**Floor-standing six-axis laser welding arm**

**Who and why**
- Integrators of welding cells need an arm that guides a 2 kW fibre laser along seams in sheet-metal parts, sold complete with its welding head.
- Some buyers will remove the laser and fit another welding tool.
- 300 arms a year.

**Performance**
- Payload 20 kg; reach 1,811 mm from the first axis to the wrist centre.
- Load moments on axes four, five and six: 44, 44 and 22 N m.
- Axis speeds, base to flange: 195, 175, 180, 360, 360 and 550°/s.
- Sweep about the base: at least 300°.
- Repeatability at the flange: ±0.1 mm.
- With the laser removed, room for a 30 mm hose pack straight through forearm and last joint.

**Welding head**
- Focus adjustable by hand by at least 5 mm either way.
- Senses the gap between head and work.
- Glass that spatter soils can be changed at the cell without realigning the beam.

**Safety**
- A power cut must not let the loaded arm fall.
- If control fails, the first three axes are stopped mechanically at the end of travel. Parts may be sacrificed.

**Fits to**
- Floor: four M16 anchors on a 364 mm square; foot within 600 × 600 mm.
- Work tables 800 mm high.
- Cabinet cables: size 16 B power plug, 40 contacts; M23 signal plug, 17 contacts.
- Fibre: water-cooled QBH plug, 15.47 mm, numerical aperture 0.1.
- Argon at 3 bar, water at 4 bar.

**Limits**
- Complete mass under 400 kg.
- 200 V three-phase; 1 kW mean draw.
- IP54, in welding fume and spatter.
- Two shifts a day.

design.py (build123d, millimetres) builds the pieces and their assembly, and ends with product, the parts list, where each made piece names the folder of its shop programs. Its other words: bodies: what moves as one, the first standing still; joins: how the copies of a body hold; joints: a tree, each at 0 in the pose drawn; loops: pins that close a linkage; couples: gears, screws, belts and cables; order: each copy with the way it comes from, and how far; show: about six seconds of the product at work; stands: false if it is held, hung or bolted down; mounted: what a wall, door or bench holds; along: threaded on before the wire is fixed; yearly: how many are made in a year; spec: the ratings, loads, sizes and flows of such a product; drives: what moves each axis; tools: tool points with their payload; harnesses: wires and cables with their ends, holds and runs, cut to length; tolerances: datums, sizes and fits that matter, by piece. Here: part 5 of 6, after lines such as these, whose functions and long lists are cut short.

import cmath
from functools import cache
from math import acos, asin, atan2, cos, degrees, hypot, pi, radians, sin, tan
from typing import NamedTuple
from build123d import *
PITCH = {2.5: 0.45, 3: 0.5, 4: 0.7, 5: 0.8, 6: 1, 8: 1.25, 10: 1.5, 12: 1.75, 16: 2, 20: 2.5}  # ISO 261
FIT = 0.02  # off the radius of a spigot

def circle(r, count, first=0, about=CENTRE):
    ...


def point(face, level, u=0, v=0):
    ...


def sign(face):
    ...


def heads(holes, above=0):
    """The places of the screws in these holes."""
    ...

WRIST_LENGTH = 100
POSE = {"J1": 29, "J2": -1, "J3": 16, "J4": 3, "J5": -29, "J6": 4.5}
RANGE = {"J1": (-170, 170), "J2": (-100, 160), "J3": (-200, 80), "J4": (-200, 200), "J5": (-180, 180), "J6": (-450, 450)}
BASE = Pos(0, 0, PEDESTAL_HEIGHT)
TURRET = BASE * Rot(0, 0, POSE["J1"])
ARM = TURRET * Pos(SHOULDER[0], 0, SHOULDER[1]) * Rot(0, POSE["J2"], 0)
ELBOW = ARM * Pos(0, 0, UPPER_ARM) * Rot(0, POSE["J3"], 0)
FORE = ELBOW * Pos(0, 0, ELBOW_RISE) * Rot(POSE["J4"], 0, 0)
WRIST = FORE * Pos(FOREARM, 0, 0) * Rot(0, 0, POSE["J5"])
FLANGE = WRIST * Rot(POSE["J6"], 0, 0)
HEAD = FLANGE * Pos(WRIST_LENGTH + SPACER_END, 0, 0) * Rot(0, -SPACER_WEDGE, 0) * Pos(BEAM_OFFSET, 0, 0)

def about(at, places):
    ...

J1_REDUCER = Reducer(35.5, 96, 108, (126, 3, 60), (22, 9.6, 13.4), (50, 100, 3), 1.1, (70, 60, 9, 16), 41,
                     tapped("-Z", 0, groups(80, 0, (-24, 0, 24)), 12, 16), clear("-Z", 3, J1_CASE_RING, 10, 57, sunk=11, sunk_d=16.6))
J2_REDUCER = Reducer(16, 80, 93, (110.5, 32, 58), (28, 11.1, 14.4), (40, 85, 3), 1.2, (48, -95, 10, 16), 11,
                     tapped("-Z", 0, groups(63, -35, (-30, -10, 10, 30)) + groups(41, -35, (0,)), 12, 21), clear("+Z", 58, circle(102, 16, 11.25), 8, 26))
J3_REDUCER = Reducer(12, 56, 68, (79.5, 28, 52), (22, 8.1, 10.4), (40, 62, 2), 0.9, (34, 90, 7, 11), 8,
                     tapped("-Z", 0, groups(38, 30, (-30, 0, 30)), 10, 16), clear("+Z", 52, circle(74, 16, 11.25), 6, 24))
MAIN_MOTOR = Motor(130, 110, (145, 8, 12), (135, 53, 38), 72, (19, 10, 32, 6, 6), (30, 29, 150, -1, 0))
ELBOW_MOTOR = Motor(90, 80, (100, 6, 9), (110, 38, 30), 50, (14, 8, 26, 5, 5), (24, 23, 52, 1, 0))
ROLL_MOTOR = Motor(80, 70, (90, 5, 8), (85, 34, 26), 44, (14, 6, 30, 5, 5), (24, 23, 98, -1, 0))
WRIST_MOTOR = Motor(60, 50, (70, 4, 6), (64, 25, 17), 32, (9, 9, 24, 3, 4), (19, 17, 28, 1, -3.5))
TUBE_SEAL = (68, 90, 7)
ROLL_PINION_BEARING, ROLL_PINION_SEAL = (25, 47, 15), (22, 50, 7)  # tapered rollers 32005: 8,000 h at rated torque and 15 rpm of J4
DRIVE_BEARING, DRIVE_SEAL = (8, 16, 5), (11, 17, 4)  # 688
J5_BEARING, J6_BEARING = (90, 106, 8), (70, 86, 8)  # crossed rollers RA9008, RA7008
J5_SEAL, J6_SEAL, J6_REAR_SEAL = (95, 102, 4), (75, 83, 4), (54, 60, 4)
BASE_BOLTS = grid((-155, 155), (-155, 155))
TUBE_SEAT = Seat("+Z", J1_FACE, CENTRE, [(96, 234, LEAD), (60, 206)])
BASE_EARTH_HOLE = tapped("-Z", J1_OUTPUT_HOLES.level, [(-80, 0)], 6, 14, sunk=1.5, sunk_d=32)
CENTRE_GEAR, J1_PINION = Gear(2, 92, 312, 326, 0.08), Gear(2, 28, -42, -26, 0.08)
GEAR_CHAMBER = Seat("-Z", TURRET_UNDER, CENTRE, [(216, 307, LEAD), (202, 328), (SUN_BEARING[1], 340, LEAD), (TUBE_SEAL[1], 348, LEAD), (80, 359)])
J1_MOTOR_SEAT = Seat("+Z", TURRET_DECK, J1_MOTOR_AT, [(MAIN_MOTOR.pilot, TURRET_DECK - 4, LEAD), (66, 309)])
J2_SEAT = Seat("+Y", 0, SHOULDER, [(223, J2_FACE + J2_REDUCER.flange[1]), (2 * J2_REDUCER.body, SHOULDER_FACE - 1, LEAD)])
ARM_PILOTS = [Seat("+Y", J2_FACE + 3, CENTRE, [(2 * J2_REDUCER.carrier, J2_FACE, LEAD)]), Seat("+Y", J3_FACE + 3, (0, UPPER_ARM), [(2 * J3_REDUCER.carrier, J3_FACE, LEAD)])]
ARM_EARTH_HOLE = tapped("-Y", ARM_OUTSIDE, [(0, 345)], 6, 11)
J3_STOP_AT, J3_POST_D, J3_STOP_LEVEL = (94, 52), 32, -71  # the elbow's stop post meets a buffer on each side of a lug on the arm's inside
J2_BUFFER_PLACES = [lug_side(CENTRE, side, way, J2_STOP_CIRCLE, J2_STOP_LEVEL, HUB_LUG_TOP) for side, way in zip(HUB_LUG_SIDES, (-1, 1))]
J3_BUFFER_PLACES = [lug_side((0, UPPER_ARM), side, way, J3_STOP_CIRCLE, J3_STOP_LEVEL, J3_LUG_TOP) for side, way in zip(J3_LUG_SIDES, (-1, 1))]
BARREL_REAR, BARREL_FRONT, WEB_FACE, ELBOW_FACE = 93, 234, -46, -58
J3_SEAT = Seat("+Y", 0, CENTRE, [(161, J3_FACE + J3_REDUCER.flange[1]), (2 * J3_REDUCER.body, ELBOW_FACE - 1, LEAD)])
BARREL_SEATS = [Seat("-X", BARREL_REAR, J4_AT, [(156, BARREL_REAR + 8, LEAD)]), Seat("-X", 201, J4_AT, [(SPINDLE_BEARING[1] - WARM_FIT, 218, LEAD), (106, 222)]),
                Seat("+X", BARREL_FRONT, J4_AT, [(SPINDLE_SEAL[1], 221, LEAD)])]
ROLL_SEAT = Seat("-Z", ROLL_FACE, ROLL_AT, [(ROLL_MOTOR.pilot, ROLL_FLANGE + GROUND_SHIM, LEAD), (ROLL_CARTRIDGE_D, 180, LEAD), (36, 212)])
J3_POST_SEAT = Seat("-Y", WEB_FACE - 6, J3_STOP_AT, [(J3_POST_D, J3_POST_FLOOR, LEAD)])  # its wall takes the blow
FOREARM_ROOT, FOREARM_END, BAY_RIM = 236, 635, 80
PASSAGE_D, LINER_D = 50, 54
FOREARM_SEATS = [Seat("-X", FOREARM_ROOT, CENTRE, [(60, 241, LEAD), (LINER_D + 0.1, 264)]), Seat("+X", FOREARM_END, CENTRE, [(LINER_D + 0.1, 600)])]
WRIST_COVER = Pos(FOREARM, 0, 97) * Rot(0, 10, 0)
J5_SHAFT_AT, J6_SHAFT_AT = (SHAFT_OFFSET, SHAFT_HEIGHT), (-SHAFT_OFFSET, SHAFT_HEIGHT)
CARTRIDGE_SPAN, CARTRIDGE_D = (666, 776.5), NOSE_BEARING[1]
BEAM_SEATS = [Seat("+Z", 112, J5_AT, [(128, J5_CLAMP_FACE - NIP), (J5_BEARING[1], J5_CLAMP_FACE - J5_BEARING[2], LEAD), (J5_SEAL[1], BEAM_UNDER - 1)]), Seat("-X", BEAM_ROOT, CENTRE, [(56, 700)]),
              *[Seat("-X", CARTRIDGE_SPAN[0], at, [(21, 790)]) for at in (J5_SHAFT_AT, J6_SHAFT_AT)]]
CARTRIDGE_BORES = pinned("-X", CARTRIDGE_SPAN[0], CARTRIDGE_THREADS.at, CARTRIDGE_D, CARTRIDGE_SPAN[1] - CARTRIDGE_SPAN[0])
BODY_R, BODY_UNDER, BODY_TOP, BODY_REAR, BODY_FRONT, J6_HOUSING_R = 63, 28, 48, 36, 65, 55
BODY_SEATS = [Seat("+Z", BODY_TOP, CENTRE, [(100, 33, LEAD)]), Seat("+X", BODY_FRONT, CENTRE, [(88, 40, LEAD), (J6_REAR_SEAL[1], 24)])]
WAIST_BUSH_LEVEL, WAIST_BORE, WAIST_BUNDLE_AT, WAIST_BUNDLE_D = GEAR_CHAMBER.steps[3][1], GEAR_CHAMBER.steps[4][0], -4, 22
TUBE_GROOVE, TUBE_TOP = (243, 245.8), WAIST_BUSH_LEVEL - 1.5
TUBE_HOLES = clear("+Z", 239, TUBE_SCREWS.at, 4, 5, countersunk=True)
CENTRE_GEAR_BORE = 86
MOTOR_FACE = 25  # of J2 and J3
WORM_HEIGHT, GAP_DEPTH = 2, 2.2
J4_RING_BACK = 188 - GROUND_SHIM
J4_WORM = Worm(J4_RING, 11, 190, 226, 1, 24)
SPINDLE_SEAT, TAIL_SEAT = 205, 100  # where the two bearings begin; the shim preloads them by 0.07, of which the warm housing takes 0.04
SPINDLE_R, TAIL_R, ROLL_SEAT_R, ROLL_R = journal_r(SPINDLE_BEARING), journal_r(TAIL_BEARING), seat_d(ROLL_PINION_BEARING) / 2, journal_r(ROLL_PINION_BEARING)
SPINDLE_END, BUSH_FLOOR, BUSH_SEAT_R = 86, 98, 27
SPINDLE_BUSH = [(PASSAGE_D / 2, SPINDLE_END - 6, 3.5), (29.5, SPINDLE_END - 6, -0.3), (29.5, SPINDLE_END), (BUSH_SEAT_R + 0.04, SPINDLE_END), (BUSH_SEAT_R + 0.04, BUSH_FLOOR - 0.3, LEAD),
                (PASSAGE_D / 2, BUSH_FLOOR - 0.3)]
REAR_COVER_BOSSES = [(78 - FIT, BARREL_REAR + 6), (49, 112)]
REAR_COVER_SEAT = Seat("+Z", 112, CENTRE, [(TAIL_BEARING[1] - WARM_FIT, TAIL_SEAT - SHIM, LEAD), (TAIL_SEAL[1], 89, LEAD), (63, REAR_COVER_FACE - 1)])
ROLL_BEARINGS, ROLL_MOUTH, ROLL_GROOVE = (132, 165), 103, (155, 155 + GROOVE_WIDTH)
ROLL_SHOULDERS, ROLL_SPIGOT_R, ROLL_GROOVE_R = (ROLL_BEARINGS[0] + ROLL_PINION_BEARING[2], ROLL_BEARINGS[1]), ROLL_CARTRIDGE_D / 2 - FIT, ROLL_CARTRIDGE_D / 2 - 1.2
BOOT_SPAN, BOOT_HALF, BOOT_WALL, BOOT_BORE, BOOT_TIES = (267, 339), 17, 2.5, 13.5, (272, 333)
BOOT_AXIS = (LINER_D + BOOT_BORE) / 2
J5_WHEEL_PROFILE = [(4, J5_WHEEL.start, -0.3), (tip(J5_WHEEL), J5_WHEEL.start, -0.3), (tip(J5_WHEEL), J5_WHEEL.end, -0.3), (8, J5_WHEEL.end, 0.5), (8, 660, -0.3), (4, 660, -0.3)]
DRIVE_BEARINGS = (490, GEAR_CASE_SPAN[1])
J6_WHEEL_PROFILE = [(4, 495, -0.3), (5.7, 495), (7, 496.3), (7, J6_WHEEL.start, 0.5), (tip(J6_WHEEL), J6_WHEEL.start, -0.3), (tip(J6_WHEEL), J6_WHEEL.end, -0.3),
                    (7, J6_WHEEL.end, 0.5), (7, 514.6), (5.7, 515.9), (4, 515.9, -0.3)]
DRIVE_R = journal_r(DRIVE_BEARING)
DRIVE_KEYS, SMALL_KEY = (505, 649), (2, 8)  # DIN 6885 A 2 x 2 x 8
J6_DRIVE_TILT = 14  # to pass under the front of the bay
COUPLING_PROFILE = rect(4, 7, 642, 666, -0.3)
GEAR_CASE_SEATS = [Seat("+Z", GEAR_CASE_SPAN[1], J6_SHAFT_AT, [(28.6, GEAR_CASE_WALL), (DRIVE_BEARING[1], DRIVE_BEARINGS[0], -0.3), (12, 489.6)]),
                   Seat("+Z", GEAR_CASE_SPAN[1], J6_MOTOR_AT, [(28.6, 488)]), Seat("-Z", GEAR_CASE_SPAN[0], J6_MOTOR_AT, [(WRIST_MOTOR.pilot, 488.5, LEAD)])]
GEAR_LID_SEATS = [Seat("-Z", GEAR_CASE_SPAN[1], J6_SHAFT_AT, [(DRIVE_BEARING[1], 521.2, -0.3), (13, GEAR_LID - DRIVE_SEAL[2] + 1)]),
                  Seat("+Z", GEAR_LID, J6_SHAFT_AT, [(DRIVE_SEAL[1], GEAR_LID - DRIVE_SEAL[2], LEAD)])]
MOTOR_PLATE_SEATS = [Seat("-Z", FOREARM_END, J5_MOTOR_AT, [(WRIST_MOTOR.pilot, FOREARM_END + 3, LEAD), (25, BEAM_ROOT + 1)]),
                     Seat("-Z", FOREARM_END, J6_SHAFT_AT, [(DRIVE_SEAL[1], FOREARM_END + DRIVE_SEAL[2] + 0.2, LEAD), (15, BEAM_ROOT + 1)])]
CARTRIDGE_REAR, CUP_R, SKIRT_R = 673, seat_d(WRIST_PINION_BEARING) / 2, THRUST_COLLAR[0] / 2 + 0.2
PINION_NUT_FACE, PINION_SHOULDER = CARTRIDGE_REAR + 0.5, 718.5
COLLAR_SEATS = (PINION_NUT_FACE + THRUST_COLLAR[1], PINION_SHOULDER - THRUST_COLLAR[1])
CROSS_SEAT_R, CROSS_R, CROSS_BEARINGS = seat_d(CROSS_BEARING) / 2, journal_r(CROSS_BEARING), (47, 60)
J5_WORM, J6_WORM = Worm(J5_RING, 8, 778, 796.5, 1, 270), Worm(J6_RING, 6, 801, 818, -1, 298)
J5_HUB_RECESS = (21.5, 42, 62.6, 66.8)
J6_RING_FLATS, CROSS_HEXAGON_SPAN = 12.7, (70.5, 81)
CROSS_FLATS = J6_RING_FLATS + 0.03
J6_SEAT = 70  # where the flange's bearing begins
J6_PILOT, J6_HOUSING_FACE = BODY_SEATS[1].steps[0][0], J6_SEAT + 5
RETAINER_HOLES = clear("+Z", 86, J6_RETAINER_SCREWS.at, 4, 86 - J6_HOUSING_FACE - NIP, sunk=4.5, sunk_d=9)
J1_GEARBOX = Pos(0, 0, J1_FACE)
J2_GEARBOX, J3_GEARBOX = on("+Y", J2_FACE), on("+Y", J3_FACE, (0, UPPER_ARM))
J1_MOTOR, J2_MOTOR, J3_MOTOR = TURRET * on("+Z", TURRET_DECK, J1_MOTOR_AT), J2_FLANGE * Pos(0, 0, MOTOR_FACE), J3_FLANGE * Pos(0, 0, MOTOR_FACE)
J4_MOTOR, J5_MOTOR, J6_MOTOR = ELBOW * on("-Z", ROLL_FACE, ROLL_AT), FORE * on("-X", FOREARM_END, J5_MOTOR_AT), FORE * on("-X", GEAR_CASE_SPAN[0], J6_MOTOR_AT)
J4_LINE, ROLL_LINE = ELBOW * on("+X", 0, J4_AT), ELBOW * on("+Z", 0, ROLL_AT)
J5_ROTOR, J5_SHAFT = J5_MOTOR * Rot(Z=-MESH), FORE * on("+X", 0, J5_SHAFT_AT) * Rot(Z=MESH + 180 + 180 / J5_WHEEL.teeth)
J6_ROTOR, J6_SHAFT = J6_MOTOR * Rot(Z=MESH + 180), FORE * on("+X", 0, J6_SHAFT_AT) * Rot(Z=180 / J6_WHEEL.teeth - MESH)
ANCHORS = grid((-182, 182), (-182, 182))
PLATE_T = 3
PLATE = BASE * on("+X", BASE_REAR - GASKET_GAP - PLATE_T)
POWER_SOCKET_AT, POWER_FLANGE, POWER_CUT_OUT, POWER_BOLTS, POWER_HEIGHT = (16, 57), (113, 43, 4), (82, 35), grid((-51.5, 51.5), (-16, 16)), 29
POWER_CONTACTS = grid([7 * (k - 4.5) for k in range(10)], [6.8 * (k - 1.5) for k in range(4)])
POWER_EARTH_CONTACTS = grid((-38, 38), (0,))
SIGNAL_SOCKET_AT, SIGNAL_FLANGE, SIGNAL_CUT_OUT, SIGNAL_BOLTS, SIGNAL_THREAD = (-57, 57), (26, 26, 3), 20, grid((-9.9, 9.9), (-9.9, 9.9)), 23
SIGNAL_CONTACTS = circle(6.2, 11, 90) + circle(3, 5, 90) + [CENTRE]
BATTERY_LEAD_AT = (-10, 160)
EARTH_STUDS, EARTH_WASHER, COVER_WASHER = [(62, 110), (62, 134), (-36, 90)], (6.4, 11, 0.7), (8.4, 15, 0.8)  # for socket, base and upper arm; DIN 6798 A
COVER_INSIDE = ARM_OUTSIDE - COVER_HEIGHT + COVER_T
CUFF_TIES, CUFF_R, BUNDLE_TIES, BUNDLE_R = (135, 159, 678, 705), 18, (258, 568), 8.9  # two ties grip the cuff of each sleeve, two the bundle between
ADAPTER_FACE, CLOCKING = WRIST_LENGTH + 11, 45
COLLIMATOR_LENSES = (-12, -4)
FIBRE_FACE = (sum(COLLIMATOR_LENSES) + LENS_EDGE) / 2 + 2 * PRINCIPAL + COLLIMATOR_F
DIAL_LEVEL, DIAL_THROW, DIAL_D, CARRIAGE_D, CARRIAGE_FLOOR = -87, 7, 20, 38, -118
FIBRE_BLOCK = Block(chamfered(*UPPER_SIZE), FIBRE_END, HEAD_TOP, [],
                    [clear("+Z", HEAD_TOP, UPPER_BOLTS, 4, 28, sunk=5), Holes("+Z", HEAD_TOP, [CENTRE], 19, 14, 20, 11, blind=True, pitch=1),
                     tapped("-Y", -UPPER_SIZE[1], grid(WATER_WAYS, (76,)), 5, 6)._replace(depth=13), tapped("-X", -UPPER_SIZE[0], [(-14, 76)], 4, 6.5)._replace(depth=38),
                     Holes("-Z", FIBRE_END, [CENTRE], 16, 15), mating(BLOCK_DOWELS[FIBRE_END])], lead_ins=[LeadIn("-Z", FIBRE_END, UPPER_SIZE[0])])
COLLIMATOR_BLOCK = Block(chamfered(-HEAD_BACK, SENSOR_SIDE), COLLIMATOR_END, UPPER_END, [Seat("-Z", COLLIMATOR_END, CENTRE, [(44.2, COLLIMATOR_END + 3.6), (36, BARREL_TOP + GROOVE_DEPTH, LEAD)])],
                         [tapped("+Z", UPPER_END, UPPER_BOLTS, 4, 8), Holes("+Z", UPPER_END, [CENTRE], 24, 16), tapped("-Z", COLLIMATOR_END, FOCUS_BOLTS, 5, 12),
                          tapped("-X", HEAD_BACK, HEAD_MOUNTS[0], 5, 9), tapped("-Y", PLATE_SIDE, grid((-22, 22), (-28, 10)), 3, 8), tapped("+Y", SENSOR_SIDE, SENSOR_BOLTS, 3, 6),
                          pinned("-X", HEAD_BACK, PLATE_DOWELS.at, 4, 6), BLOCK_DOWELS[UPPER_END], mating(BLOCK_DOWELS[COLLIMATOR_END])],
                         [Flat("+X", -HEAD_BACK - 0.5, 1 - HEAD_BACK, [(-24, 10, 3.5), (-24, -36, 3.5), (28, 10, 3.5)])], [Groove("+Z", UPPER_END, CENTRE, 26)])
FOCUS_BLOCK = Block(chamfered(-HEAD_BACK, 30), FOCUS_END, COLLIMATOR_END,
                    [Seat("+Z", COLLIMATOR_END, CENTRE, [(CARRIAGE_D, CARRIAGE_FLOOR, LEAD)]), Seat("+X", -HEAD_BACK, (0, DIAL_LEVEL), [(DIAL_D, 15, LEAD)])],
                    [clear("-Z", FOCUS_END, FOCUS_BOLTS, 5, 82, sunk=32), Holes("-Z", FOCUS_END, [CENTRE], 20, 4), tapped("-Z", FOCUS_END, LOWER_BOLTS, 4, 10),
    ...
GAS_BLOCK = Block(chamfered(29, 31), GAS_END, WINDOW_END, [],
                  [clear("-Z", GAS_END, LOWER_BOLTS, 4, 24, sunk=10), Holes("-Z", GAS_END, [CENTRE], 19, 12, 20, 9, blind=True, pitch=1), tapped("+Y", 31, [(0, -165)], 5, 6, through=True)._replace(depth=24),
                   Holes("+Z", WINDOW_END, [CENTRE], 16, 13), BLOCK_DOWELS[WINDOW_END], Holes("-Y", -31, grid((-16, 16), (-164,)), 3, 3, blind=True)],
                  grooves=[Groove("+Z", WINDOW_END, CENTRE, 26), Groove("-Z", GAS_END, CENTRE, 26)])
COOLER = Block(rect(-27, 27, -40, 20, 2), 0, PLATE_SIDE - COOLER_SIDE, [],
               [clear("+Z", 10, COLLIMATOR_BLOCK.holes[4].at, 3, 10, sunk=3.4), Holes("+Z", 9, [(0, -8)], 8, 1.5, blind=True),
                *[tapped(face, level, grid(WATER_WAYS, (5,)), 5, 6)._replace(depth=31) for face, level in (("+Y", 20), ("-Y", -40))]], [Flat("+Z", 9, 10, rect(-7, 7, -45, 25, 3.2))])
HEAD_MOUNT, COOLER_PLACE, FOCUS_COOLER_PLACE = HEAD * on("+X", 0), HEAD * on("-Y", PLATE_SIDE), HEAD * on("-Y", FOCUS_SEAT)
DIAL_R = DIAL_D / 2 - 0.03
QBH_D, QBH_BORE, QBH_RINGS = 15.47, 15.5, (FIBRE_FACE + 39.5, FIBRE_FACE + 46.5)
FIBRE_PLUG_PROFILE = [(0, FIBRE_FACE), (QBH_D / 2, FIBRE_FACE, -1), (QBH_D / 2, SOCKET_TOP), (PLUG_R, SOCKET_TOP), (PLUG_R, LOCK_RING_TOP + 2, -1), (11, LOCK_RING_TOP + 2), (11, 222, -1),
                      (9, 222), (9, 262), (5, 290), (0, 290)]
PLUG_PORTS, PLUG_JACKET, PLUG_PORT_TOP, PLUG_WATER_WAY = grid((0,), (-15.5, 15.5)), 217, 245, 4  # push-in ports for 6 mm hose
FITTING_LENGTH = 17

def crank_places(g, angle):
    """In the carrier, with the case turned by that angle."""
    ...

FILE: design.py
COUNT = {"Gusset": 8, "Washer M16": 8, "Anchor screw": 4, "Base screw": 4, "Connector plate screw": 8, "Socket screw": 4, "Battery case screw": 2,
         "Encoder cell": 4, "Battery lid screw": 2, "Board standoff": 4, "Encoder board screw": 4, "Base bracket screw": 2, "Plate nut": 5,
         "Cable tube screw": 3, "J1 reducer crank": 3, "J1 reducer disc": 2, "J1 main bearing": 2, "J1 output screw": 9, "Centre gear screw, thread lock": 6,
         "J1 case screw": 14, "J1 stop screw": 2, "Grease plug": 8, "Main motor O-ring": 2, "Main motor housing": 2, "Main motor stator": 2,
         "Main motor rotor": 2, "Main motor bearing": 4, "Main motor brake 20 N m": 2, "Main motor encoder": 2, "Main motor screw": 8, "J2 reducer crank": 3,
         "J2 reducer disc": 2, "J2 main bearing": 2, "J2 case screw": 16, "Conduit bracket": 4, "Turret bracket screw": 8, "Cable guard screw": 2,
         "Hood post": 3, "Hood washer": 3, "Hood screw, nylon patch": 3, "J2 output washer": 15, "J2 output screw": 15,
         "Harness cover screw": 4, "Cable tie": 2, "Cuff tie": 4, "J3 output washer": 9, "J3 output screw": 9, "Arm cap screw": 3, "J3 reducer crank": 3, "J3 reducer disc": 2,
         "J3 main bearing": 2, "J3 grease plug": 2, "J3 case screw": 16, "J3 motor bearing": 2, "J3 motor screw": 4, "Shelf screw": 2, "Tie mount": 3,
         "Elbow bracket screw, thread lock": 2, "Barrel bracket screw, thread lock": 2, "J4 motor bearing": 2, "J4 motor screw": 4, "Guard screw": 2,
         "J4 cartridge screw, thread lock": 4, "J4 pinion bearing inner ring": 2, "J4 pinion bearing outer ring": 2, "Rear cover screw": 8,
         "J4 ring gear screw, thread lock": 10, "Forearm screw": 10, "Forearm cover screw": 8, "Side plate screw": 4, "Wrist motor housing": 2,
         "Wrist motor stator": 2, "Wrist motor rotor": 2, "Wrist motor bearing": 4, "Wrist motor brake 1.5 N m": 2, "Wrist motor encoder": 2,
         "Wrist motor screw, thread sealant": 8, "Wrist pinion washer": 2, "Wrist pinion screw, thread lock": 2, "Gear lid screw": 3, "Gear case screw": 3, "Gear case dowel": 2,
         "Drive shaft bearing inner ring": 2, "Drive shaft bearing outer ring": 2, "Drive shaft key": 2, "Wrist screw": 6, "Wrist cartridge": 2,
         "Cartridge ring": 2, "Wrist pinion bearing washer": 4, "Wrist pinion bearing cup": 4, "Wrist pinion locknut": 2, "J5 clamp screw, thread lock": 10,
         "Wrist cover screw": 6, "Beam bracket screw, thread lock": 2, "J5 ring gear screw, thread lock": 8, "Cross shaft bearing inner ring": 2,
         "Cross shaft bearing outer ring": 2, "Cross shaft screw, thread lock": 8, "Wrist body screw": 7, "J6 retainer screw": 11,
         "Bevel gear screw, thread lock": 6, "Tool adapter screw": 10, "Tool spacer screw": 4, "Head bracket screw": 4, "Head screw": 4, "Head plate screw": 4,
         "Fibre block screw": 3, "Focus block screw": 4, "Gas block screw": 4, "Cover glass": 2, "Cover glass ring": 2, "Drawer O-ring": 2, "Block O-ring": 3,
         "Collimator lens": 2, "Lens ring": 2, "Bezel screw": 3, "Cooling plate screw": 4, "Hose fitting": 7, "Focus cooler screw": 2, "Elbow fitting": 2,
         "Water way plug, thread lock": 2, "Sensor box screw": 2, "Sensor board spacer": 2, "Sensor board screw": 2, "Sensor lid screw": 4,
         "J1 dog screw": 2, "J2 stop buffer": 2, "Signal socket screw": 4, "Wrist pinion nose bearing": 2, "Cross shaft shim": 2, "Tool dowel": 2,
         "Mount dowel": 3, "Mount diamond pin": 3, "Block dowel": 5, "Block diamond pin": 5, "J3 stop buffer": 2, "Ledge screw": 2, "Earth screw": 3, "Earth washer": 5,
         "Frame earth screw": 2, "Harness cover washer": 4, "Boot tie": 2, "Gear case plug, thread sealant": 2, "Drive shaft seal": 2}


def every(name):
    return [f"{name}-{k + 1}" for k in range(COUNT.get(name, 1))]


def seat_fit(seat, step, size="H7", **more):
    d, floor = seat.steps[step][:2]
    return {"at": point(seat.face, floor + 1.5 * sign(seat.face), *seat.at), "d": d, "size": size, "ra": 1.6, **more}


def round_fit(r, level, size, ra=0.8):
    return {"at": (r, 0, level), "size": size, "ra": ra}


def fits(*features):
    return {"general": "ISO 2768-mK", "features": list(features)}


# Press fits and spigots are drawn at their mean size, so their band lies both ways.
TOLERANCES = {
    "Base": fits(seat_fit(TUBE_SEAT, 0)),
    "Cable tube": fits(round_fit(48 - FIT, TUBE_HOLES.level - 2, "js7"), round_fit(TUBE_SEAL[0] / 2, TUBE_TOP - 4, "h9")),
    "Turret": fits(seat_fit(GEAR_CHAMBER, 0, "H8"), seat_fit(GEAR_CHAMBER, 2, position=0.04), seat_fit(GEAR_CHAMBER, 3, "H8"), seat_fit(J1_MOTOR_SEAT, 0, position=0.06), seat_fit(J2_SEAT, 1, "H8")),
    "Centre gear": fits(round_fit(CENTRE_GEAR_BORE / 2, CENTRE_GEAR.start + 4, "H7")),
    "J1 pinion": fits(round_fit(-MAIN_MOTOR.shaft[0] / 2, -20, "H7")),
    "J2 motor flange": fits({"at": (0, 0, -20), "d": 2 * J2_REDUCER.body, "size": "H8", "ra": 1.6}, round_fit(MAIN_MOTOR.pilot / 2, MOTOR_FACE - 2, "H7")),
    "Upper arm": fits(*[seat_fit(pilot, 0, "H8") for pilot in ARM_PILOTS]),
    "J3 motor flange": fits(round_fit(J3_SEAT.steps[0][0] / 2 - FIT, -6, "js6"), round_fit(ELBOW_MOTOR.pilot / 2, MOTOR_FACE - 2, "H7")),
    "J3 stop post": fits(round_fit(J3_POST_D / 2 - FIT, 15, "js7")),
    "Elbow housing": fits(seat_fit(J3_SEAT, 0, "H8"), seat_fit(J3_SEAT, 1, "H8"), seat_fit(BARREL_SEATS[0], 0), seat_fit(BARREL_SEATS[1], 0, "JS7", position=0.06), seat_fit(BARREL_SEATS[2], 0, "H8"),
                          seat_fit(ROLL_SEAT, 0), seat_fit(ROLL_SEAT, 1, position=0.06), seat_fit(J3_POST_SEAT, 0)),
    "J4 rear cover": fits(seat_fit(REAR_COVER_SEAT, 0, "JS6", position=0.04), seat_fit(REAR_COVER_SEAT, 1, "H8"), round_fit(REAR_COVER_BOSSES[0][0], BARREL_REAR + 3, "js7", 1.6)),
    "J4 spindle": fits(round_fit(SPINDLE_R, SPINDLE_SEAT + 6, "js6"), round_fit(TAIL_R, TAIL_SEAT + 6, "js6"), round_fit(46 - FIT, J4_RING_BACK - 1, "js6"),
                       round_fit(30 - FIT, FOREARM_ROOT + 2, "js6"), round_fit(BUSH_SEAT_R, SPINDLE_END + 6, "H7")),
    "Spindle bush": fits(round_fit(SPINDLE_BUSH[3][0], SPINDLE_END + 6, "js8", 1.6)),
    "J4 cartridge": fits(*[round_fit(ROLL_SEAT_R, level + 7, "JS6") for level in ROLL_BEARINGS], round_fit(ROLL_PINION_SEAL[1] / 2, ROLL_MOUTH + 3, "H8"),
                         *[round_fit(ROLL_SPIGOT_R, level, "js6") for level in ROLL_BEARINGS]),
    "Forearm": fits(seat_fit(FOREARM_SEATS[0], 0)),
    **{f"{j} pinion": fits(round_fit(-WRIST_MOTOR.shaft[0] / 2, -16, "H7")) for j in ("J5", "J6")},
    **{name: fits(round_fit(-DRIVE_BEARING[0] / 2, profile[0][1] + 4, size))
       for name, profile, size in (("J5 wheel", J5_WHEEL_PROFILE, "H6"), ("J6 wheel", J6_WHEEL_PROFILE, "H6"), ("J6 coupling", COUPLING_PROFILE, "H7"))},
    "J6 gear case": fits(seat_fit(GEAR_CASE_SEATS[0], 1, position=0.04), seat_fit(GEAR_CASE_SEATS[2], 0, position=0.04)),
    "J6 gear lid": fits(seat_fit(GEAR_LID_SEATS[0], 0, position=0.04), seat_fit(GEAR_LID_SEATS[1], 0, "H8")),
    "J6 drive shaft": fits(round_fit(DRIVE_R, DRIVE_BEARINGS[0] + 3, "js6"), round_fit(FIT - DRIVE_BEARING[0] / 2, DRIVE_KEYS[1], "js6")),
    "Wrist motor plate": fits(seat_fit(MOTOR_PLATE_SEATS[0], 0, position=0.04), seat_fit(MOTOR_PLATE_SEATS[1], 0, "H8")),
    "Wrist housing": fits(seat_fit(BEAM_SEATS[0], 1, position=0.04),
                          *[{"at": (sum(CARTRIDGE_SPAN) / 2, y, z + CARTRIDGE_D / 2), "size": "H7", "position": 0.04} for y, z in CARTRIDGE_BORES.at]),
    "Wrist cartridge": fits(round_fit(CUP_R, sum(COLLAR_SEATS) / 2, "JS6"), round_fit(CARTRIDGE_D / 2 - FIT, PINION_SHOULDER, "js6")),
    "J5 hub": fits(round_fit(J5_BEARING[0] / 2, 62, "h6"), *[round_fit(CROSS_SEAT_R, level + 5, "JS6") for level in CROSS_BEARINGS], round_fit(50 - FIT, BODY_TOP - 0.5, "js6"),
                   round_fit(J5_HUB_RECESS[1], J5_HUB_RECESS[2] + 2, "H7", 1.6)),
    "Cross shaft": fits(round_fit(CROSS_R, CROSS_BEARINGS[1], "js6"), *[{"at": (*at, sum(CROSS_HEXAGON_SPAN) / 2), "place": 0.005, "ra": 0.8} for at in circle(CROSS_FLATS / 2, 6, 30)]),
    "Wrist body": fits(*[seat_fit(seat, 0, position=0.04) for seat in BODY_SEATS]),
    "J6 bearing housing": fits(round_fit(J6_BEARING[1] / 2, J6_SEAT + 2, "H7"), round_fit(J6_PILOT / 2 - 0.01, BODY_FRONT - 2, "js6")),
    "J6 retainer": fits(round_fit(J6_BEARING[1] / 2, J6_HOUSING_FACE + 2, "H7"), round_fit(J6_SEAL[1] / 2, RETAINER_HOLES.level - 3, "H8")),
    "Tool flange": fits(round_fit(J6_BEARING[0] / 2, J6_SEAT + 4, "h6"), round_fit(PASSAGE_D / 2, WRIST_LENGTH - 2, "H7")),
    "Tool adapter": fits(round_fit(PASSAGE_D / 2 - FIT, WRIST_LENGTH - 2, "js7"), round_fit(10, ADAPTER_FACE - 2, "H7")),
    "Tool spacer": fits(round_fit(10 - FIT, ADAPTER_FACE - 2, "js7")),
    "Collimator block": fits(seat_fit(COLLIMATOR_BLOCK.seats[0], 1)),
    "Collimator barrel": fits(round_fit(18 - FIT, COLLIMATOR_LENSES[0], "js7")),
    "Focus block": fits(*[seat_fit(seat, 0) for seat in FOCUS_BLOCK.seats]),
    "Focus carriage": fits(*[round_fit(CARRIAGE_D / 2 - 0.03, DIAL_LEVEL + side, "js7") for side in (-8, 8)]),
    "Focus dial": fits(round_fit(DIAL_R, 24, "js7")),

    "Fibre socket": fits(round_fit(QBH_BORE / 2, FIBRE_FACE + 10, "H7")),
    "together": [["Forearm", "J6 gear case"]],
}


def made(folder, material, finish, **more):
    return {"folder": folder, "material": material, "finish": finish, **more}


def bought(name, finish, **more):
    return {"bought": name, "finish": finish, **more}


def thread(d, start, end, pitch=0, male=False):
    return {"male": male, "d": d, "pitch": pitch or PITCH[d], "from": [0, 0, start], "to": [0, 0, end]}


def threads(h):
    return [{"male": False, "d": h.thread, "pitch": h.pitch, "from": point(h.face, h.level, *at), "to": point(h.face, h.level - sign(h.face) * h.thread_depth, *at)} for at in h.at]


def spot(frame, *at):
    return [round(v, 4) for v in (frame * Pos(*at or (0, 0, 0))).position]


def heading(frame, *way):
    way = point(way[0], sign(way[0])) if isinstance(way[0], str) else way
    return [round(v, 7) for v in ((frame * Pos(*way)).position - frame.position).normalized()]


def hinge(name, parent, body, frame, axis="+Z", **more):
    return {"name": name, "type": "hinge", "on": parent, "moves": body, "at": spot(frame), "axis": heading(frame, axis), **more}


def main_axis(name, parent, body, frame, axis):
    return hinge(name, parent, body, frame, axis, range=[end - POSE[name] for end in RANGE[name]])


def geared(follows, drive, ratio, follower, driver, **more):
    return {"follows": follows, "drive": drive, "ratio": ratio, "between": [follower, driver], **more}


# axis, reducer, its carrier's place and body, how the case turns with the axis, and the input's joint and gear
CYCLOIDS = [("J1", J1_REDUCER, BASE * J1_GEARBOX, "base", 1, "J1 sun", "J1 reducer sun-1"), ("J2", J2_REDUCER, ARM * J2_GEARBOX, "upper arm", -1, "J2 rotor", "J2 input gear-1"),
            ("J3", J3_REDUCER, ARM * J3_GEARBOX, "upper arm", 1, "J3 rotor", "J3 input gear-1")]
CYCLOID_JOINTS, CYCLOID_COUPLES = [], []
for j, g, frame, carrier, way, shaft, sun in CYCLOIDS:
    cranks = [frame * at * Pos(0, 0, g.plates[0]) for at in crank_places(g, way * POSE[j])]
    for k in (1, 2, 3):
        CYCLOID_JOINTS.append(hinge(f"{j} crank {k}", carrier, f"{j} crank {k}", cranks[k - 1]))
        CYCLOID_COUPLES.append(geared(f"{j} crank {k}", shaft, -g.pins[0] / g.ratio, f"{j} reducer crank-{k}", sun, unit=True))
    for k, side in ((1, 1), (2, -1)):
        CYCLOID_JOINTS.append(hinge(f"{j} disc {k}", f"{j} crank 1", f"{j} disc {k}", cranks[0] * Pos(side * g.throw, 0, (k - 0.5) * g.plates[1]),
                                    range=sorted(-way * g.pins[0] * (stop - POSE[j]) for stop in RANGE[j])))
        CYCLOID_COUPLES.append(geared(f"{j} disc {k}", j, -way * g.pins[0], f"{j} reducer disc-{k}", f"{j} reducer case-1", unit=True))


def put(frame, way, travel, *names):
    """One step of the order; a name without a number stands for all its copies."""
    return {"put": [copy for name in names for copy in ([name] if name[0] == "@" or name.rpartition("-")[2].isdigit() else every(name))], "from": heading(frame, way), "travel": travel}


def steered(frame, copies, *moves, **more):
    """A step with several straight moves, from the place outward."""
    return {"put": copies, "path": [[round(v * Vector(move).length, 4) for v in heading(frame, *move)] for move in moves], **more}


def wound_in(copy, line, pinion, travel):
    """A pinion is pushed up to its ring gear, and turned on into mesh."""
    return steered(line, [copy], (0, 0, pinion.start - pinion.end - WORM_HEIGHT), (0, 0, -travel), lead=pinion.lead, at=spot(line))


def each(frame, way, travel, *names):
    return [put(frame, way, travel, *([name] if isinstance(name, str) else name)) for name in names]


def group(name, *steps):
    return {"group": name, "steps": list(steps)}


def rings(name, k=1):
    return [f"{name} inner ring-{k}", f"{name} outer ring-{k}"]


def pins(name, k=1):
    return [f"{name} dowel-{k}", f"{name} diamond pin-{k}"]


def servo(name, brake, k=1):
    return [f"{name} motor {part}-{k}" for part in ("housing", "stator", "rotor", f"brake {brake} N m", "encoder")] + every(f"{name} motor bearing")[2 * k - 2:2 * k]


def cycloid(j):
    return [f"{j} {part}" for part in ("reducer case", "reducer carrier", "reducer crank", "reducer disc", "main bearing", "output seal")]


def wrist_pinion_steps(j, k):
    rear, front = ([f"Wrist pinion bearing {part}-{n}" for part in ("cup", "washer")] for n in (2 * k - 1, 2 * k))
    return [*each(FORE, "-X", 30, f"Wrist cartridge-{k}", rear), *each(FORE, "+X", 140, front, f"Wrist pinion nose bearing-{k}", f"{j} hypoid pinion"), put(FORE, "-X", 30, f"Wrist pinion locknut-{k}")]


ORDER = [
    *each(BASE, "+Z", 60, "Foot plate", "Column", "Gusset", "Top plate", pins("Base")),
    *[steered(BASE, [f"{name}-{k + 1}"], (0, 0, 50), (*at, 0)) for name in ("Washer M16", "Anchor screw") for k, at in enumerate(ANCHORS)],
    # The sun stands on the anvil while its upper bearing is pressed on, and then slides into the lower one, between the planets.
    group("sun", *each(BASE, "+Z", 60, "J1 reducer sun", "Centre gear", "Centre gear screw, thread lock", rings("Upper sun bearing"))),
    group("J1 reducer", *each(BASE, "+Z", 60, [*cycloid("J1"), *rings("Lower sun bearing")], "@sun", "J1 case O-ring", "J1 case spring pin")),
    group("turret", *each(TURRET, "-Z", 140, "Turret", "Waist bush", "Cable tube seal", "@J1 reducer", "J1 case screw", "J1 stop block", "J1 stop screw"), put(TURRET, "+Z", 90, "Eye bolt", "Lifting eye")),
    group("base", *each(BASE, "+Z", 140, "Base", "J1 stop dog", "J1 dog screw", "Cable tube", "Cable tube screw", "Cable tube O-ring", "@turret"),
          *each(BASE, "-Z", 260, "J1 output screw", "Earth washer-1", "Frame earth screw-1")),
    put(BASE, "+Z", 60, "@base"),
    *[steered(BASE, [copies[k]], (0, 0, 50), (*at, 0)) for copies in (every("Washer M16")[4:], every("Base screw")) for k, at in enumerate(BASE_BOLTS)],
    *each(TURRET, "+Z", 90, "Ledge screw", ["Waist bracket", "Sleeve bracket", "Conduit bracket-1", "Conduit bracket-2"], "Turret bracket screw", every("Grease plug")[:2], "Main motor O-ring-1"),
    group("J2 motor", *each(TURRET, "-Y", 60, servo("Main", 20, 2), "J2 input gear", "J2 input screw, thread lock")),
    *each(TURRET, "+Y", 140, cycloid("J2"), "J2 case O-ring", "J2 motor flange", "J2 case screw", "Cable guard", "Cable guard screw", every("Grease plug")[2:4],
          "Main motor O-ring-2", "@J2 motor", every("Main motor screw")[4:]),
    group("J1 motor", *each(TURRET, "-Z", 60, servo("Main", 20), "J1 pinion", "J1 pinion washer", "J1 pinion screw, thread lock")),
    *each(TURRET, "+Z", 300, "@J1 motor", every("Main motor screw")[:4], "Hood post"),
    group("upper arm", *each(ARM, "-Y", 30, "Upper arm", "Earth washer-5", "Frame earth screw-2"),
          *[put(ARM * at, "+Z", 140, f"{j} stop buffer-{k}") for j, places in (("J2", J2_BUFFER_PLACES), ("J3", J3_BUFFER_PLACES)) for k, at in enumerate(places, 1)]),
    *each(ARM, "-Y", 140, "@upper arm", "J2 output washer", "J2 output screw", every("Grease plug")[4:6]),
    group("J3 motor", *each(ELBOW, "-Y", 60, servo("J3", 5), "J3 input gear", "J3 input screw, thread lock")),
    group("spindle", *each(ELBOW, "-X", 120, "J4 spindle", "J4 ring shim", "J4 hypoid ring gear"), *each(ELBOW, "+X", 60, "J4 ring gear screw, thread lock", rings("J4 front bearing"))),
    group("J4 cartridge", *each(ELBOW, "-Z", 60, "J4 cartridge", "J4 pinion bearing outer ring-1"), put(ELBOW, "+Z", 30, "J4 pinion bearing outer ring-2")),
    group("J4 pinion", *each(ELBOW, "-Z", 100, "J4 hypoid pinion", "J4 pinion bearing inner ring-2", "@J4 cartridge", "J4 pinion bearing inner ring-1", "J4 locknut", "J4 pinion seal"),
          *each(ELBOW, "+Z", 130, "J4 cartridge shim", "J4 cartridge O-ring")),
    group("elbow", *each(ELBOW, "+Y", 140, "Elbow housing", cycloid("J3"), "J3 case O-ring", "J3 motor flange", "J3 case screw", "J3 grease plug", "J3 motor O-ring", "@J3 motor", "J3 motor screw",
                         "Conduit bracket-3", "Barrel bracket screw, thread lock", "Grease plug-7"),
          put(ELBOW, "-X", 170, "@spindle"), put(ELBOW, "+X", 40, "J4 front seal"), wound_in("@J4 pinion", ROLL_LINE, J4_WORM, 110),
          *each(ELBOW, "-Z", 150, "J4 cartridge screw, thread lock", "J4 motor O-ring", servo("J4", 3), "J4 motor screw"), *each(ELBOW, "+Z", 40, "Equipment shelf", "Shelf screw"),
          *each(ELBOW, "-Y", 80, "Elbow bracket", "Elbow bracket screw, thread lock", "J3 stop post", "J3 stop screw", "Elbow pad screw")),
    put(ELBOW, "+Y", 60, "@elbow"), *each(ARM, "-Y", 170, "J3 output washer", "J3 output screw", "Arm cap", "Arm cap screw"),
    group("rear cover", *each(ELBOW, "+X", 40, "J4 rear cover", "J4 rear seal", "J4 preload shim", "Rear cover O-ring")),
    *each(FORE, "+X", 400, "Forearm", "Liner"), *each(FORE, "-X", 170, "Forearm screw", rings("J4 rear bearing"), "@rear cover", "Spindle bush", "Rear cover screw"),
    steered(FORE, ["Liner boot-1"], (0, 0, 7), (30, 0, 0), (30, 0, 8), (70, 0, 0), (0, 0, 100)), {"put": every("Boot tie"), "in_place": "tied"},
    group("gear lid", *each(FORE, "-X", 30, "J6 gear lid", rings("Drive shaft bearing", 2)), put(FORE, "+X", 20, "Drive shaft seal-2")),
    group("drive shaft", *each(FORE, "-X", 60, "J6 drive shaft", "@gear lid"), put(J6_SHAFT, "+X", 10, "Drive shaft key"), *each(FORE, "-X", 40, "J6 wheel", rings("Drive shaft bearing"))),
    group("J6 drive", *each(FORE, "-X", 50, "J6 gear case", servo("Wrist", 1.5, 2), every("Wrist motor screw, thread sealant")[4:]),
          *each(FORE, "+X", 50, "J6 pinion", "Wrist pinion washer-2", "Wrist pinion screw, thread lock-2", ["Gear lid dowel", "Gear lid diamond pin"], "@drive shaft", "Gear lid screw"),
          put(FORE, "+Z", 20, "Gear case plug, thread sealant")),
    steered(FORE * Rot(Y=J6_DRIVE_TILT), ["@J6 drive"], (-70, 0, 0), (0, 0, 80), turn={"at": spot(FORE, 612, *J6_SHAFT_AT), "axis": heading(FORE, "+Y"), "angle": J6_DRIVE_TILT}),
    *each(FORE, "+Y", 30, every("Gear case dowel"), "Gear case screw"),
    group("cross shaft", *each(WRIST, "+Z", 60, "Cross shaft", "J6 driving bevel gear", "Cross shaft shim-1"), put(WRIST, "-Z", 20, "Cross shaft screw, thread lock")),
    # A tube through the empty upper seat backs the lower inner ring while the cross shaft is pressed in.
    # A sleeve then presses both rings of the upper bearing at once, with the shaft's flange and the hub's rim on the anvil.
    group("J5 hub", *each(WRIST, "-Z", 60, "J5 hub", rings("Cross shaft bearing"), "@cross shaft"), put(WRIST, "+Z", 40, *rings("Cross shaft bearing", 2))),
    group("J5 pinion", *wrist_pinion_steps("J5", 1)),
    group("J6 pinion", *wrist_pinion_steps("J6", 2), put(FORE, "-X", 30, "J6 coupling")),
    group("J5 motor", *each(FORE, "-X", 50, "Wrist motor plate", "Drive shaft seal-1", "J5 motor O-ring", servo("Wrist", 1.5), every("Wrist motor screw, thread sealant")[:4]),
          *each(FORE, "+X", 40, "J5 pinion", "Wrist pinion washer-1", "Wrist pinion screw, thread lock-1")),
    group("flange", *each(WRIST, "-X", 60, "Tool flange", rings("J6 bearing"), "J6 bearing housing", "J6 shim", "J6 driven bevel gear", "Bevel gear screw, thread lock")),
    group("wrist body", *each(WRIST, "+X", 60, "Wrist body", "J6 rear seal", "@flange", "J6 retainer", "J6 front seal", "J6 retainer screw")),
    group("wrist", *each(WRIST, "+Z", 70, "Wrist housing", "J5 seal", rings("J5 bearing"), "J5 clamp ring", "J5 clamp screw, thread lock"), put(WRIST, "-Z", 60, "@J5 hub"),
          *each(WRIST, "+Z", 70, "J5 ring shim", "J5 hypoid ring gear", "J5 ring gear screw, thread lock"),
          *each(WRIST, "+Z", 60, "Cross shaft shim-2", "J6 hypoid ring gear", "Cross shaft locknut"), wound_in("@J5 pinion", J5_SHAFT, J5_WORM, 170), wound_in("@J6 pinion", J6_SHAFT, J6_WORM, 170),
          *each(FORE, "-X", 190, "Cartridge ring", "J5 wheel", "J5 wheel washer", "J5 wheel screw, thread lock", ["Wrist dowel", "Wrist diamond pin"], "@J5 motor"),
          put(FORE, "+Y", 20, "Grease plug-8"), *each(FORE * WRIST_COVER, "+Z", 30, "Wrist gasket", "Wrist cover", "Wrist cover screw")),
    put(FORE, "+X", 130, "@wrist"), put(FORE, "+X", 50, "Wrist screw"), *each(WRIST, "-Z", 60, "@wrist body", "Wrist body screw"),
    *each(FORE, "+Y", 40, "Conduit bracket-4", "Beam bracket screw, thread lock"), put(FORE, "-Y", 20, *every("Tie mount")[:2]), put(BASE, "+Y", 20, "Tie mount-3"),
    group("connector plate", *each(BASE, "-X", 50, "Connector plate", ["Power socket", "Signal socket", "Battery case"],
                                   ["Socket screw", "Signal socket screw", "Battery case screw", "Base bracket screw", "Earth screw"]),
          *each(BASE, "+X", 110, "Board standoff", "Encoder board", "Encoder board screw", "Base bracket", every("Earth washer")[1:4], "Plate nut", "Plate gasket")),
    *each(BASE, "-X", 130, "@connector plate", "Connector plate screw", "Encoder cell", "Battery lid", "Battery lid screw"),
    *each(ARM, "-Y", 60, "Harness cover", "Harness cover washer", "Harness cover screw"), {"put": every("Cable tie") + every("Cuff tie"), "in_place": "tied"},
    *each(FORE, "+Z", 50, "Forearm cover", "Forearm cover screw"), *each(FORE, "-Y", 30, "Side plate", "Side plate screw"),
    put(ELBOW, "+X", 130, "J4 motor guard"), put(ELBOW, "+Y", 30, "Guard screw"), *each(TURRET, "+Z", 180, "Motor hood", "Hood washer", "Hood screw, nylon patch"),
    group("collimator", *each(HEAD, "+Z", 40, "Collimator barrel", "Collimator lens-1", "Lens spacer", "Collimator lens-2", "Lens ring-1")),
    group("focus carriage", *each(HEAD, "-Z", 40, "Focus carriage", "Focus lens", "Lens ring-2")),
    group("dial", *each(HEAD, "-X", 20, "Focus dial", "Dial pin", "Dial friction ring")),
    *[group(name, *each(HEAD, "+Z", 20, name, f"Cover glass-{k}", f"Cover glass ring-{k}"), put(HEAD, "-Z", 10, f"Drawer O-ring-{k}")) for k, name in ((1, "Upper drawer"), (2, "Lower drawer"))],
    group("focus cooler", *each(HEAD, "+Z", 20, "Focus cooler", every("Hose fitting")[5:]), put(HEAD, "-X", 20, "Water way plug, thread lock-2")),
    group("focus block", *each(HEAD, "+Z", 70, "Focus block", pins("Block", 3), "@focus carriage", "Focus block O-ring"), *each(HEAD, "+X", 40, "@dial", "Dial bezel", "Bezel screw")),
    *[group(name, *each(HEAD, "+Z", 20, name, pins("Block", k))) for k, name in ((1, "Upper window block"), (4, "Lower window block"), (5, "Gas block"))],
    group("head plate", *each(HEAD, "+X", 20, "Head plate", pins("Mount", 3)), put(HEAD, "-Y", 20, "Head plate edge screw")),
    group("receiver", *each(HEAD, "+Z", 40, "Fibre socket", "Contact sleeve", "Interlock contact band", "Fibre plug O-ring", "Fibre lock ring")),
    group("head", *each(HEAD, "+Z", 20, "Collimator block", pins("Block", 2)), *each(HEAD, "-Z", 110, "Barrel O-ring", "@collimator", "@focus block", "Focus block screw"),
          *each(HEAD, "-Z", 80, "@Lower window block", "Block O-ring-2", "@Gas block", "Gas block screw", "Block O-ring-3", "Nozzle holder", "Nozzle insulator", "Ring nut", "Nozzle"),
          *each(HEAD, "+Z", 90, "Block O-ring-1", "@Upper window block", "Fibre block", "Fibre block screw", "@receiver"), *each(HEAD, "+X", 60, "@Upper drawer", "@Lower drawer"),
          *each(HEAD, "-Y", 40, ["Upper drawer thumb screw", "Lower drawer thumb screw", "Elbow fitting"], "Cooling plate", "Cooling plate screw"),
          put(HEAD, "+Z", 6, *every("Hose fitting")[:2]), put(HEAD, "-Z", 10, *every("Hose fitting")[2:4]),
          *each(HEAD, "+Y", 40, "Hose fitting-5", "Sensor box", "Sensor box screw", "Sensor board spacer", "Sensor board", "Sensor board screw"), put(HEAD, "-Z", 10, "Sensor grommet"),
          put(HEAD, "+Z", 20, "Sensor gland"),
          *each(HEAD, "-Y", 40, "@focus cooler", "Focus cooler screw"), *each(HEAD, "-X", 30, "Water way plug, thread lock-1", "@head plate", "Head plate screw")),
    *each(FLANGE, "+X", 100, "Tool dowel-1", "Tool adapter", "Tool adapter screw", "Tool dowel-2", "Tool spacer", "Tool spacer screw"),
    *each(HEAD, "+X", 60, pins("Mount"), "Head bracket", "Head bracket screw", pins("Mount", 2), "@head"),
    steered(HEAD, every("Head screw")[:2], (-46, 0, 0), (0, -150, 0)), steered(HEAD, every("Head screw")[2:], (-46, 0, 0), (0, 150, 0)),
    steered(HEAD, ["Fibre plug-1"], (0, 0, 160), turn={"at": spot(HEAD), "axis": heading(HEAD, "+Z"), "angle": 90}), *each(HEAD, "+Y", 30, "Sensor lid", "Sensor lid screw"),
]

# Bearing rings, seals, dowels, keys and keyed hubs, with the piece that each is pressed into or onto; keys in P9 seats are drawn size on size
PRESSED = {
    "Top plate-1": pins("Base"), "Turret-1": ["Cable tube seal-1", "Waist bush-1", "J1 case spring pin-1"], "J1 reducer case-1": ["J1 case spring pin-1"],
    "J1 reducer sun-1": ["Upper sun bearing inner ring-1"],
    "Elbow housing-1": ["J4 front seal-1", "J4 front bearing outer ring-1"], "J4 rear cover-1": ["J4 rear seal-1", "J4 rear bearing outer ring-1"],
    "J4 spindle-1": ["J4 front bearing inner ring-1", "J4 rear bearing inner ring-1", "Spindle bush-1"], "J4 cartridge-1": [*every("J4 pinion bearing outer ring"), "J4 pinion seal-1"],
    "J4 hypoid pinion-1": every("J4 pinion bearing inner ring"), "J6 gear case-1": pins("Gear lid"), "Forearm-1": every("Gear case dowel"),
    "J6 drive shaft-1": [*every("Drive shaft bearing inner ring"), "J6 wheel-1", *every("Drive shaft key")],
    "Wrist cartridge-1": every("Wrist pinion bearing cup")[:2], "Wrist cartridge-2": every("Wrist pinion bearing cup")[2:],
    "J5 hypoid pinion-1": ["J5 wheel-1"], "J6 hypoid pinion-1": ["J6 coupling-1"], "Wrist motor plate-1": ["Drive shaft seal-1"],
    "Wrist housing-1": ["J5 seal-1", "Wrist dowel-1", "Wrist diamond pin-1"], "J5 hub-1": every("Cross shaft bearing outer ring"),
    "Cross shaft-1": [*every("Cross shaft bearing inner ring"), "J6 hypoid ring gear-1"], "Wrist body-1": ["J6 rear seal-1"], "J6 retainer-1": ["J6 front seal-1"],
    "J6 gear lid-1": ["Drive shaft seal-2"], "Tool flange-1": ["Tool dowel-1"], "Tool adapter-1": ["Tool dowel-2"], "Focus dial-1": ["Dial pin-1"], "Fibre socket-1": ["Contact sleeve-1"],
    **{f"{piece}-1": pins("Mount", k) for k, piece in enumerate(("Tool spacer", "Head bracket", "Head plate"), 1)},
    **{f"{piece} block-1": pins("Block", k) for k, piece in enumerate(("Upper window", "Collimator", "Focus", "Lower window", "Gas"), 1)},
}

# ---------------------------------------------------------------- Wiring
# The controller stands in its own cabinet with the six servo amplifiers and the stop circuit, whose contactors cut motor and brake supply.
# Rail          Source                          Current                    Way
# 200 V U V W   one amplifier for each motor    11, 11, 5, 4, 2.6, 2.6 A   power socket, loose robot wires, power plug of the motor
# 24 V brakes   brake output, off at a stop     1 A each at most           the same way
# PE            controller's earth bar          -                          power socket to each motor; its leading contact to the plate, and from there to base and upper arm
# 5 V encoders  controller                      0.7 A                      signal socket, encoder board, one screened cable an encoder with its serial pair
# 6 V backup    four R14 cells, fused 250 mA    under 1 mA                 encoder board, the same cables
# Screens       controller's earth bar          -                          pin 17, encoder board and its plated hole, pin 7 of each encoder cable
# 12 V sensor   height controller of the head   15 mA                      process line, gland, sensor board
# There is no fan: the head is cooled by water. The encoder board's lamp is read with the connector plate taken off.

MOTOR_PLUGS = [  # copy, place, motor, plug, size of the phase wires, amps
    ("Main motor housing-1", J1_MOTOR * Rot(Z=-90), MAIN_MOTOR, "M17 6", 2.5, 11), ("Main motor housing-2", J2_MOTOR * Rot(Z=180), MAIN_MOTOR, "M17 6", 2.5, 11),
    ("J3 motor housing-1", J3_MOTOR, ELBOW_MOTOR, "M17 6", 1, 5), ("J4 motor housing-1", J4_MOTOR * Rot(Z=-90), ROLL_MOTOR, "M17 6", 0.75, 4),
    ("Wrist motor housing-1", J5_MOTOR * Rot(Z=180), WRIST_MOTOR, "M12 power 6", 0.5, 2.6), ("Wrist motor housing-2", J6_MOTOR, WRIST_MOTOR, "M12 power 6", 0.5, 2.6)]
GREY_SLEEVE = "grey conduit 26"
CONDUIT = "conduit 32"
# Each brake's pair has a sheath of its own, and so have the phases of the wrist motors, which loop in the open behind the elbow.
CORES = [("U", "red"), ("V", "white"), ("W", "black"), ("PE", "green-yellow"), ("BK+", "orange"), ("BK-", "blue")]


def end(copy, by, frame, at, out, **more):
    return {"on": copy, "by": by, "at": spot(frame, *at), "out": heading(frame, out), **more}


def hold(frame, at, *along, **more):
    return {**more, "at": spot(frame, *at), "along": heading(frame, *along)}


def via(frame, *places):
    return [spot(frame, *at) for at in places]


def wrapped(cover, *way):
    return {"via": list(way), "cover": cover}


def contacts(at, places):
    """The contacts on the back of a panel socket."""
    return {str(k + 1): spot(PLATE, *place, 10) for k, place in enumerate(about(at, places))}


def earth_ring(copy, place, *out):
    """A ring terminal on the serrated washer of an earth screw."""
    return {"on": copy, "by": "ring M6", "at": spot(place, 0, 0, EARTH_WASHER[2]), "out": heading(place, *out), "row": heading(place, "+Z")}


STUD_PLACES = [PLATE * Pos(*at, PLATE_T) for at in EARTH_STUDS]
POWER_PINS = contacts(POWER_SOCKET_AT, POWER_CONTACTS) | {"PE": contacts(POWER_SOCKET_AT, POWER_EARTH_CONTACTS)["2"]}
ARM_ENDS = {"power": end("Power socket-1", "ferrule", PLATE, (*POWER_SOCKET_AT, 10), "+Z", pins=POWER_PINS, amps=16, mm2=4),
            "signal": end("Signal socket-1", "solder", PLATE, (*SIGNAL_SOCKET_AT, 10), "+Z", pins=contacts(SIGNAL_SOCKET_AT, SIGNAL_CONTACTS)),
            "earth": earth_ring("Earth screw-1", STUD_PLACES[0], "-Y"), "bond": earth_ring("Earth screw-3", STUD_PLACES[2], "-Y"),
            "arm": earth_ring("Frame earth screw-2", ARM * heads(ARM_EARTH_HOLE)[0], "-Y"), "link": {"board": "Encoder board-1", "ref": "J7"}}
ARM_WIRES = [["PE", "power.PE", "earth.1", "2.5 mm2 green-yellow flex"], ["PE", "bond.1", "arm.1", "1.5 mm2 green-yellow PTFE flex 600 V"]]
SIGNALS = [f"{line}{k}" for k in range(1, 7) for line in ("SD", "XSD")] + ["GND", "GND", "+5V", "+5V", "SCREEN"]
ARM_CABLES = [{"kind": "17x0.14 screened cable, twisted pairs and drain wire", "d": 7, "from": "signal", "to": "link",
               "cores": [[net, str(pin), str(pin), "grey", 0.4 if net in ("GND", "+5V") else 0.02] for pin, net in enumerate(SIGNALS, 1)]}]
for k, (copy, frame, motor, plug, mm2, amps) in enumerate(MOTOR_PLUGS, 1):
    out, later = "+Z" if motor.box[3] > 0 else "-Z", {"after": "Wrist screw-1"} if k > 4 else {}
    ARM_ENDS |= {f"m{k}": end(copy, plug, frame, motor.sockets[0], out, keyed=f"label M{k}", **later), f"e{k}": end(copy, "M8 8", frame, motor.sockets[1], out, keyed=f"label E{k}", **later),
                 f"b{k}": {"board": "Encoder board-1", "ref": f"J{k}", "keyed": f"label E{k}"}}
    leads = [["PE" if net == "PE" else f"{net}{k}", str(6 * k - 6 + pin), str(pin), colour, (amps, amps, amps, 0, 1, 1)[pin - 1]] for pin, (net, colour) in enumerate(CORES, 1)]
    if k > 4:
        ARM_CABLES.append({"kind": f"4x{mm2} PTFE torsion robot cable 600 V", "d": 4.7, "from": "power", "to": f"m{k}", "cores": leads[:4]})
    else:
        ARM_WIRES += [[net, f"power.{contact}", f"m{k}.{pin}", f"{mm2} mm2 {colour} PTFE flex 600 V", load] for net, contact, pin, colour, load in leads[:4]]
    ARM_CABLES.append({"kind": "2x0.25 PTFE torsion robot cable", "d": 3.6, "from": "power", "to": f"m{k}", "cores": leads[4:]})
    cores = zip(("+5V", "GND", "VBAT", "GND", f"SD{k}", f"XSD{k}", "SCREEN"), ("red", "black", "pink", "grey", "green", "yellow", "white"))
    ARM_CABLES.append({"kind": "7x0.14 screened torsion robot cable, twisted pairs and drain wire", "d": 4.5, "from": f"b{k}", "to": f"e{k}",
                       "cores": [[net, str(pin), str(pin), colour, 0.11] for pin, (net, colour) in enumerate(cores, 1)]})

ARM_HARNESS = {
    "name": "Arm harness", "after": "Rear cover screw-1", "ends": ARM_ENDS, "wires": ARM_WIRES, "cables": ARM_CABLES,
    "holds": {"base": hold(BASE, (-59, 0, 65), 1, 0, -0.2, tie="Base bracket-1"), "waist": hold(TURRET, (WAIST_BUNDLE_AT, 0, 388), "+Z", tie="Waist bracket-1"),
              "shoulder": hold(TURRET, (-86, -100, 398), 0, -0.82, -0.57, tie="Sleeve bracket-1"),
              **{f"{name}{k}": hold(ARM, (0, COVER_INSIDE + r, z), "+Z", by=f"{tie}-{k}", after=f"{tie}-{k}")
                 for name, tie, r, levels in (("cuff", "Cuff tie", CUFF_R, CUFF_TIES), ("tie", "Cable tie", BUNDLE_R, BUNDLE_TIES)) for k, z in enumerate(levels, 1)},
              "elbow": hold(ELBOW, (250, 1, 80), "+Y", tie="Elbow bracket-1"), "barrel": hold(ELBOW, (130, 130, 235), "-X", tie="Conduit bracket-3"),
              "forearm": hold(FORE, (BOOT_TIES[1], 0, BOOT_AXIS), "+X", by="Liner boot-1", after="Liner boot-1"), "bay": hold(FORE, (450, -27, 15), "+X", by="tape", on="Liner-1"),
              "post": hold(TURRET, (45, 31, 455), 0.85, 0.25, 0.45, tie="Hood post-1")},
    "runs": [["power", 150, "base"], ["earth", 95, "power"], ["bond", 165, "base"], ["tie1", 85, "arm"], ["signal", 235, "link"], *[[f"b{k}", 150, *via(BASE, (-112, 28 if k > 4 else -28, 95)), "base"] for k in range(1, 7)],
             # Through J1, and in their sleeve through J4, the wires lie loose and greased, so that each twists by itself, by 360 degrees a metre at most.
             ["base", 480, *via(BASE, (10, 0, 55), (62, 0, 90), (30, 0, 145), (0, 0, 195), (0, 0, 300)), "waist"],
             ["waist", 85, "m1"], ["waist", 100, "e1"],
             wrapped("sleeve", "waist", 98, *via(TURRET, (10, 14, 432)), "post", 150, *via(TURRET, (72, 70, 505)), "m2"), ["post", 170, *via(TURRET, (76, 80, 490)), "e2"],
             wrapped("sleeve", "waist", 195, *via(TURRET, (-14, -6, 425), (-48, -20, 444), (-80, -52, 428)), "shoulder"),
             wrapped(GREY_SLEEVE, "shoulder", 660, *via(TURRET, (-62, -165, 333), (-5, -205, 301), (80, -232, 319), (146, -248, 403), (162, -248, 491)), "cuff1", 24, "cuff2"),
             wrapped("sleeve", "cuff2", 100, "tie1", BUNDLE_TIES[1] - BUNDLE_TIES[0], "tie2", 111, "cuff3"),
             wrapped(GREY_SLEEVE, "cuff3", 27, "cuff4", 600, *via(ELBOW, (7, -250, 23), (40, -235, 73), (107, -190, 114), (184, -140, 117), (236, -70, 92)), "elbow"),
             wrapped("sleeve", "elbow", 200, *via(ELBOW, (225, 90, 76), (190, 108, 76)), "m4"), ["elbow", 205, *via(ELBOW, (225, 90, 70), (180, 110, 70)), "e4"],
             wrapped("sleeve", "elbow", 355, *via(ELBOW, (215, 120, 70), (130, 175, 45), (72, 165, 15)), "m3"), ["elbow", 370, *via(ELBOW, (215, 120, 62), (130, 165, 40), (72, 150, -5)), "e3"],
             wrapped("sleeve", "elbow", 310, *via(ELBOW, (240, 90, 110), (215, 128, 200)), "barrel"),
             wrapped("sleeve", "barrel", 555, *via(ELBOW, (50, 115, 215), (12, 58, 205), (42, 5, 235), (100, 0, 250)), *via(FORE, (250, 0, 2), (295, 0, 20)), "forearm"),
             wrapped("sleeve", "forearm", 128, *via(FORE, (390, -16, 28)), "bay", 135, *via(FORE, (520, -36, 24)), "m5"), ["bay", 155, *via(FORE, (520, -40, 22)), "e5"],
             ["forearm", 100, *via(FORE, (362, 8, 44), (380, 24, 64)), "m6"], ["forearm", 105, *via(FORE, (368, 10, 38), (395, 28, 52)), "e6"]],
}
BASE_EARTH_LEAD = {
    "name": "Base earth lead", "after": "Frame earth screw-1",
    "ends": {"base": earth_ring("Frame earth screw-1", BASE * heads(BASE_EARTH_HOLE)[0], "-X"), "plate": earth_ring("Earth screw-2", STUD_PLACES[1], "+Y")},
    "runs": [["base", 160, *via(BASE, (-112, 10, 185), (-100, 45, 160), (-140, 60, 160)), "plate"]], "wires": [["PE", "plate.1", "base.1", "2.5 mm2 green-yellow flex"]],
}
BATTERY_LEAD = {
    "name": "Battery lead", "after": "Encoder board screw-1",
    "ends": {"cells": end("Battery case-1", "lead", PLATE, (*BATTERY_LEAD_AT, PLATE_T + 2), "+Z"), "board": {"board": "Encoder board-1", "ref": "J8"}},
    "runs": [["cells", 68, "board"]], "wires": [["+6V", "cells.1", "board.1", "AWG24 red", 0.01], ["GND", "cells.2", "board.2", "AWG24 black", 0.01]],
}


def fitting(k, place):
    return end(f"Hose fitting-{k}", "fitting", place, (0, 0, FITTING_LENGTH), "+Z")


def elbow_fitting(k):
    return end(f"Elbow fitting-{k}", "fitting", HEAD * heads(FIBRE_BLOCK.holes[2])[k - 1], (0, FITTING_LENGTH, 8), "+Y")


def hose(start, to, d=4):
    return {"kind": "white PU hose", "d": d, "from": start, "to": to}


def jumper(name, start, to, *way):
    return {"name": name, "ends": {"a": start, "b": to}, "runs": [["a", *way, "b"]], "cables": [hose("a", "b")]}


PLUG_HOSES = ("plug in", "plug out")
COOLER_PORTS = [COOLER_PLACE * at for at in heads(COOLER.holes[2]) + heads(COOLER.holes[3])]
# Fibre, water in and out, shield gas and sensor cable come from the laser source beside the robot, up the pedestal, and cross J1 in a free loop.
# The plug of the 2 kW fibre has a water circuit of its own in 6 x 4 hose, which passes 1.9 l/min at 4 bar; the head's blocks get 0.6 l/min.
# While they are fitted, the controller's soft limits keep J5 within -90 to 60 and J6 within -50 to 55 degrees.
PROCESS_LINE = {
    "name": "Process line", "after": "Fibre plug-1",
    "ends": {"source": {"by": "open", "body": "base", "at": spot(BASE, -150, 260, -340), "out": heading(BASE, -0.1, -0.3, 1)},
             "fibre": end("Fibre plug-1", "mould", HEAD, (0, 0, FIBRE_PLUG_PROFILE[-1][1]), "+Z"), "water in": elbow_fitting(2), "water out": fitting(1, COOLER_PORTS[0]),
             **{name: end("Fibre plug-1", "fitting", HEAD, (*at, PLUG_PORT_TOP), "+Z") for name, at in zip(PLUG_HOSES, PLUG_PORTS)},
             "gas": fitting(5, HEAD * heads(GAS_BLOCK.holes[2])[0]), "sensor": {"board": "Sensor board-1", "ref": "J1", "fitted_in_place": True}},
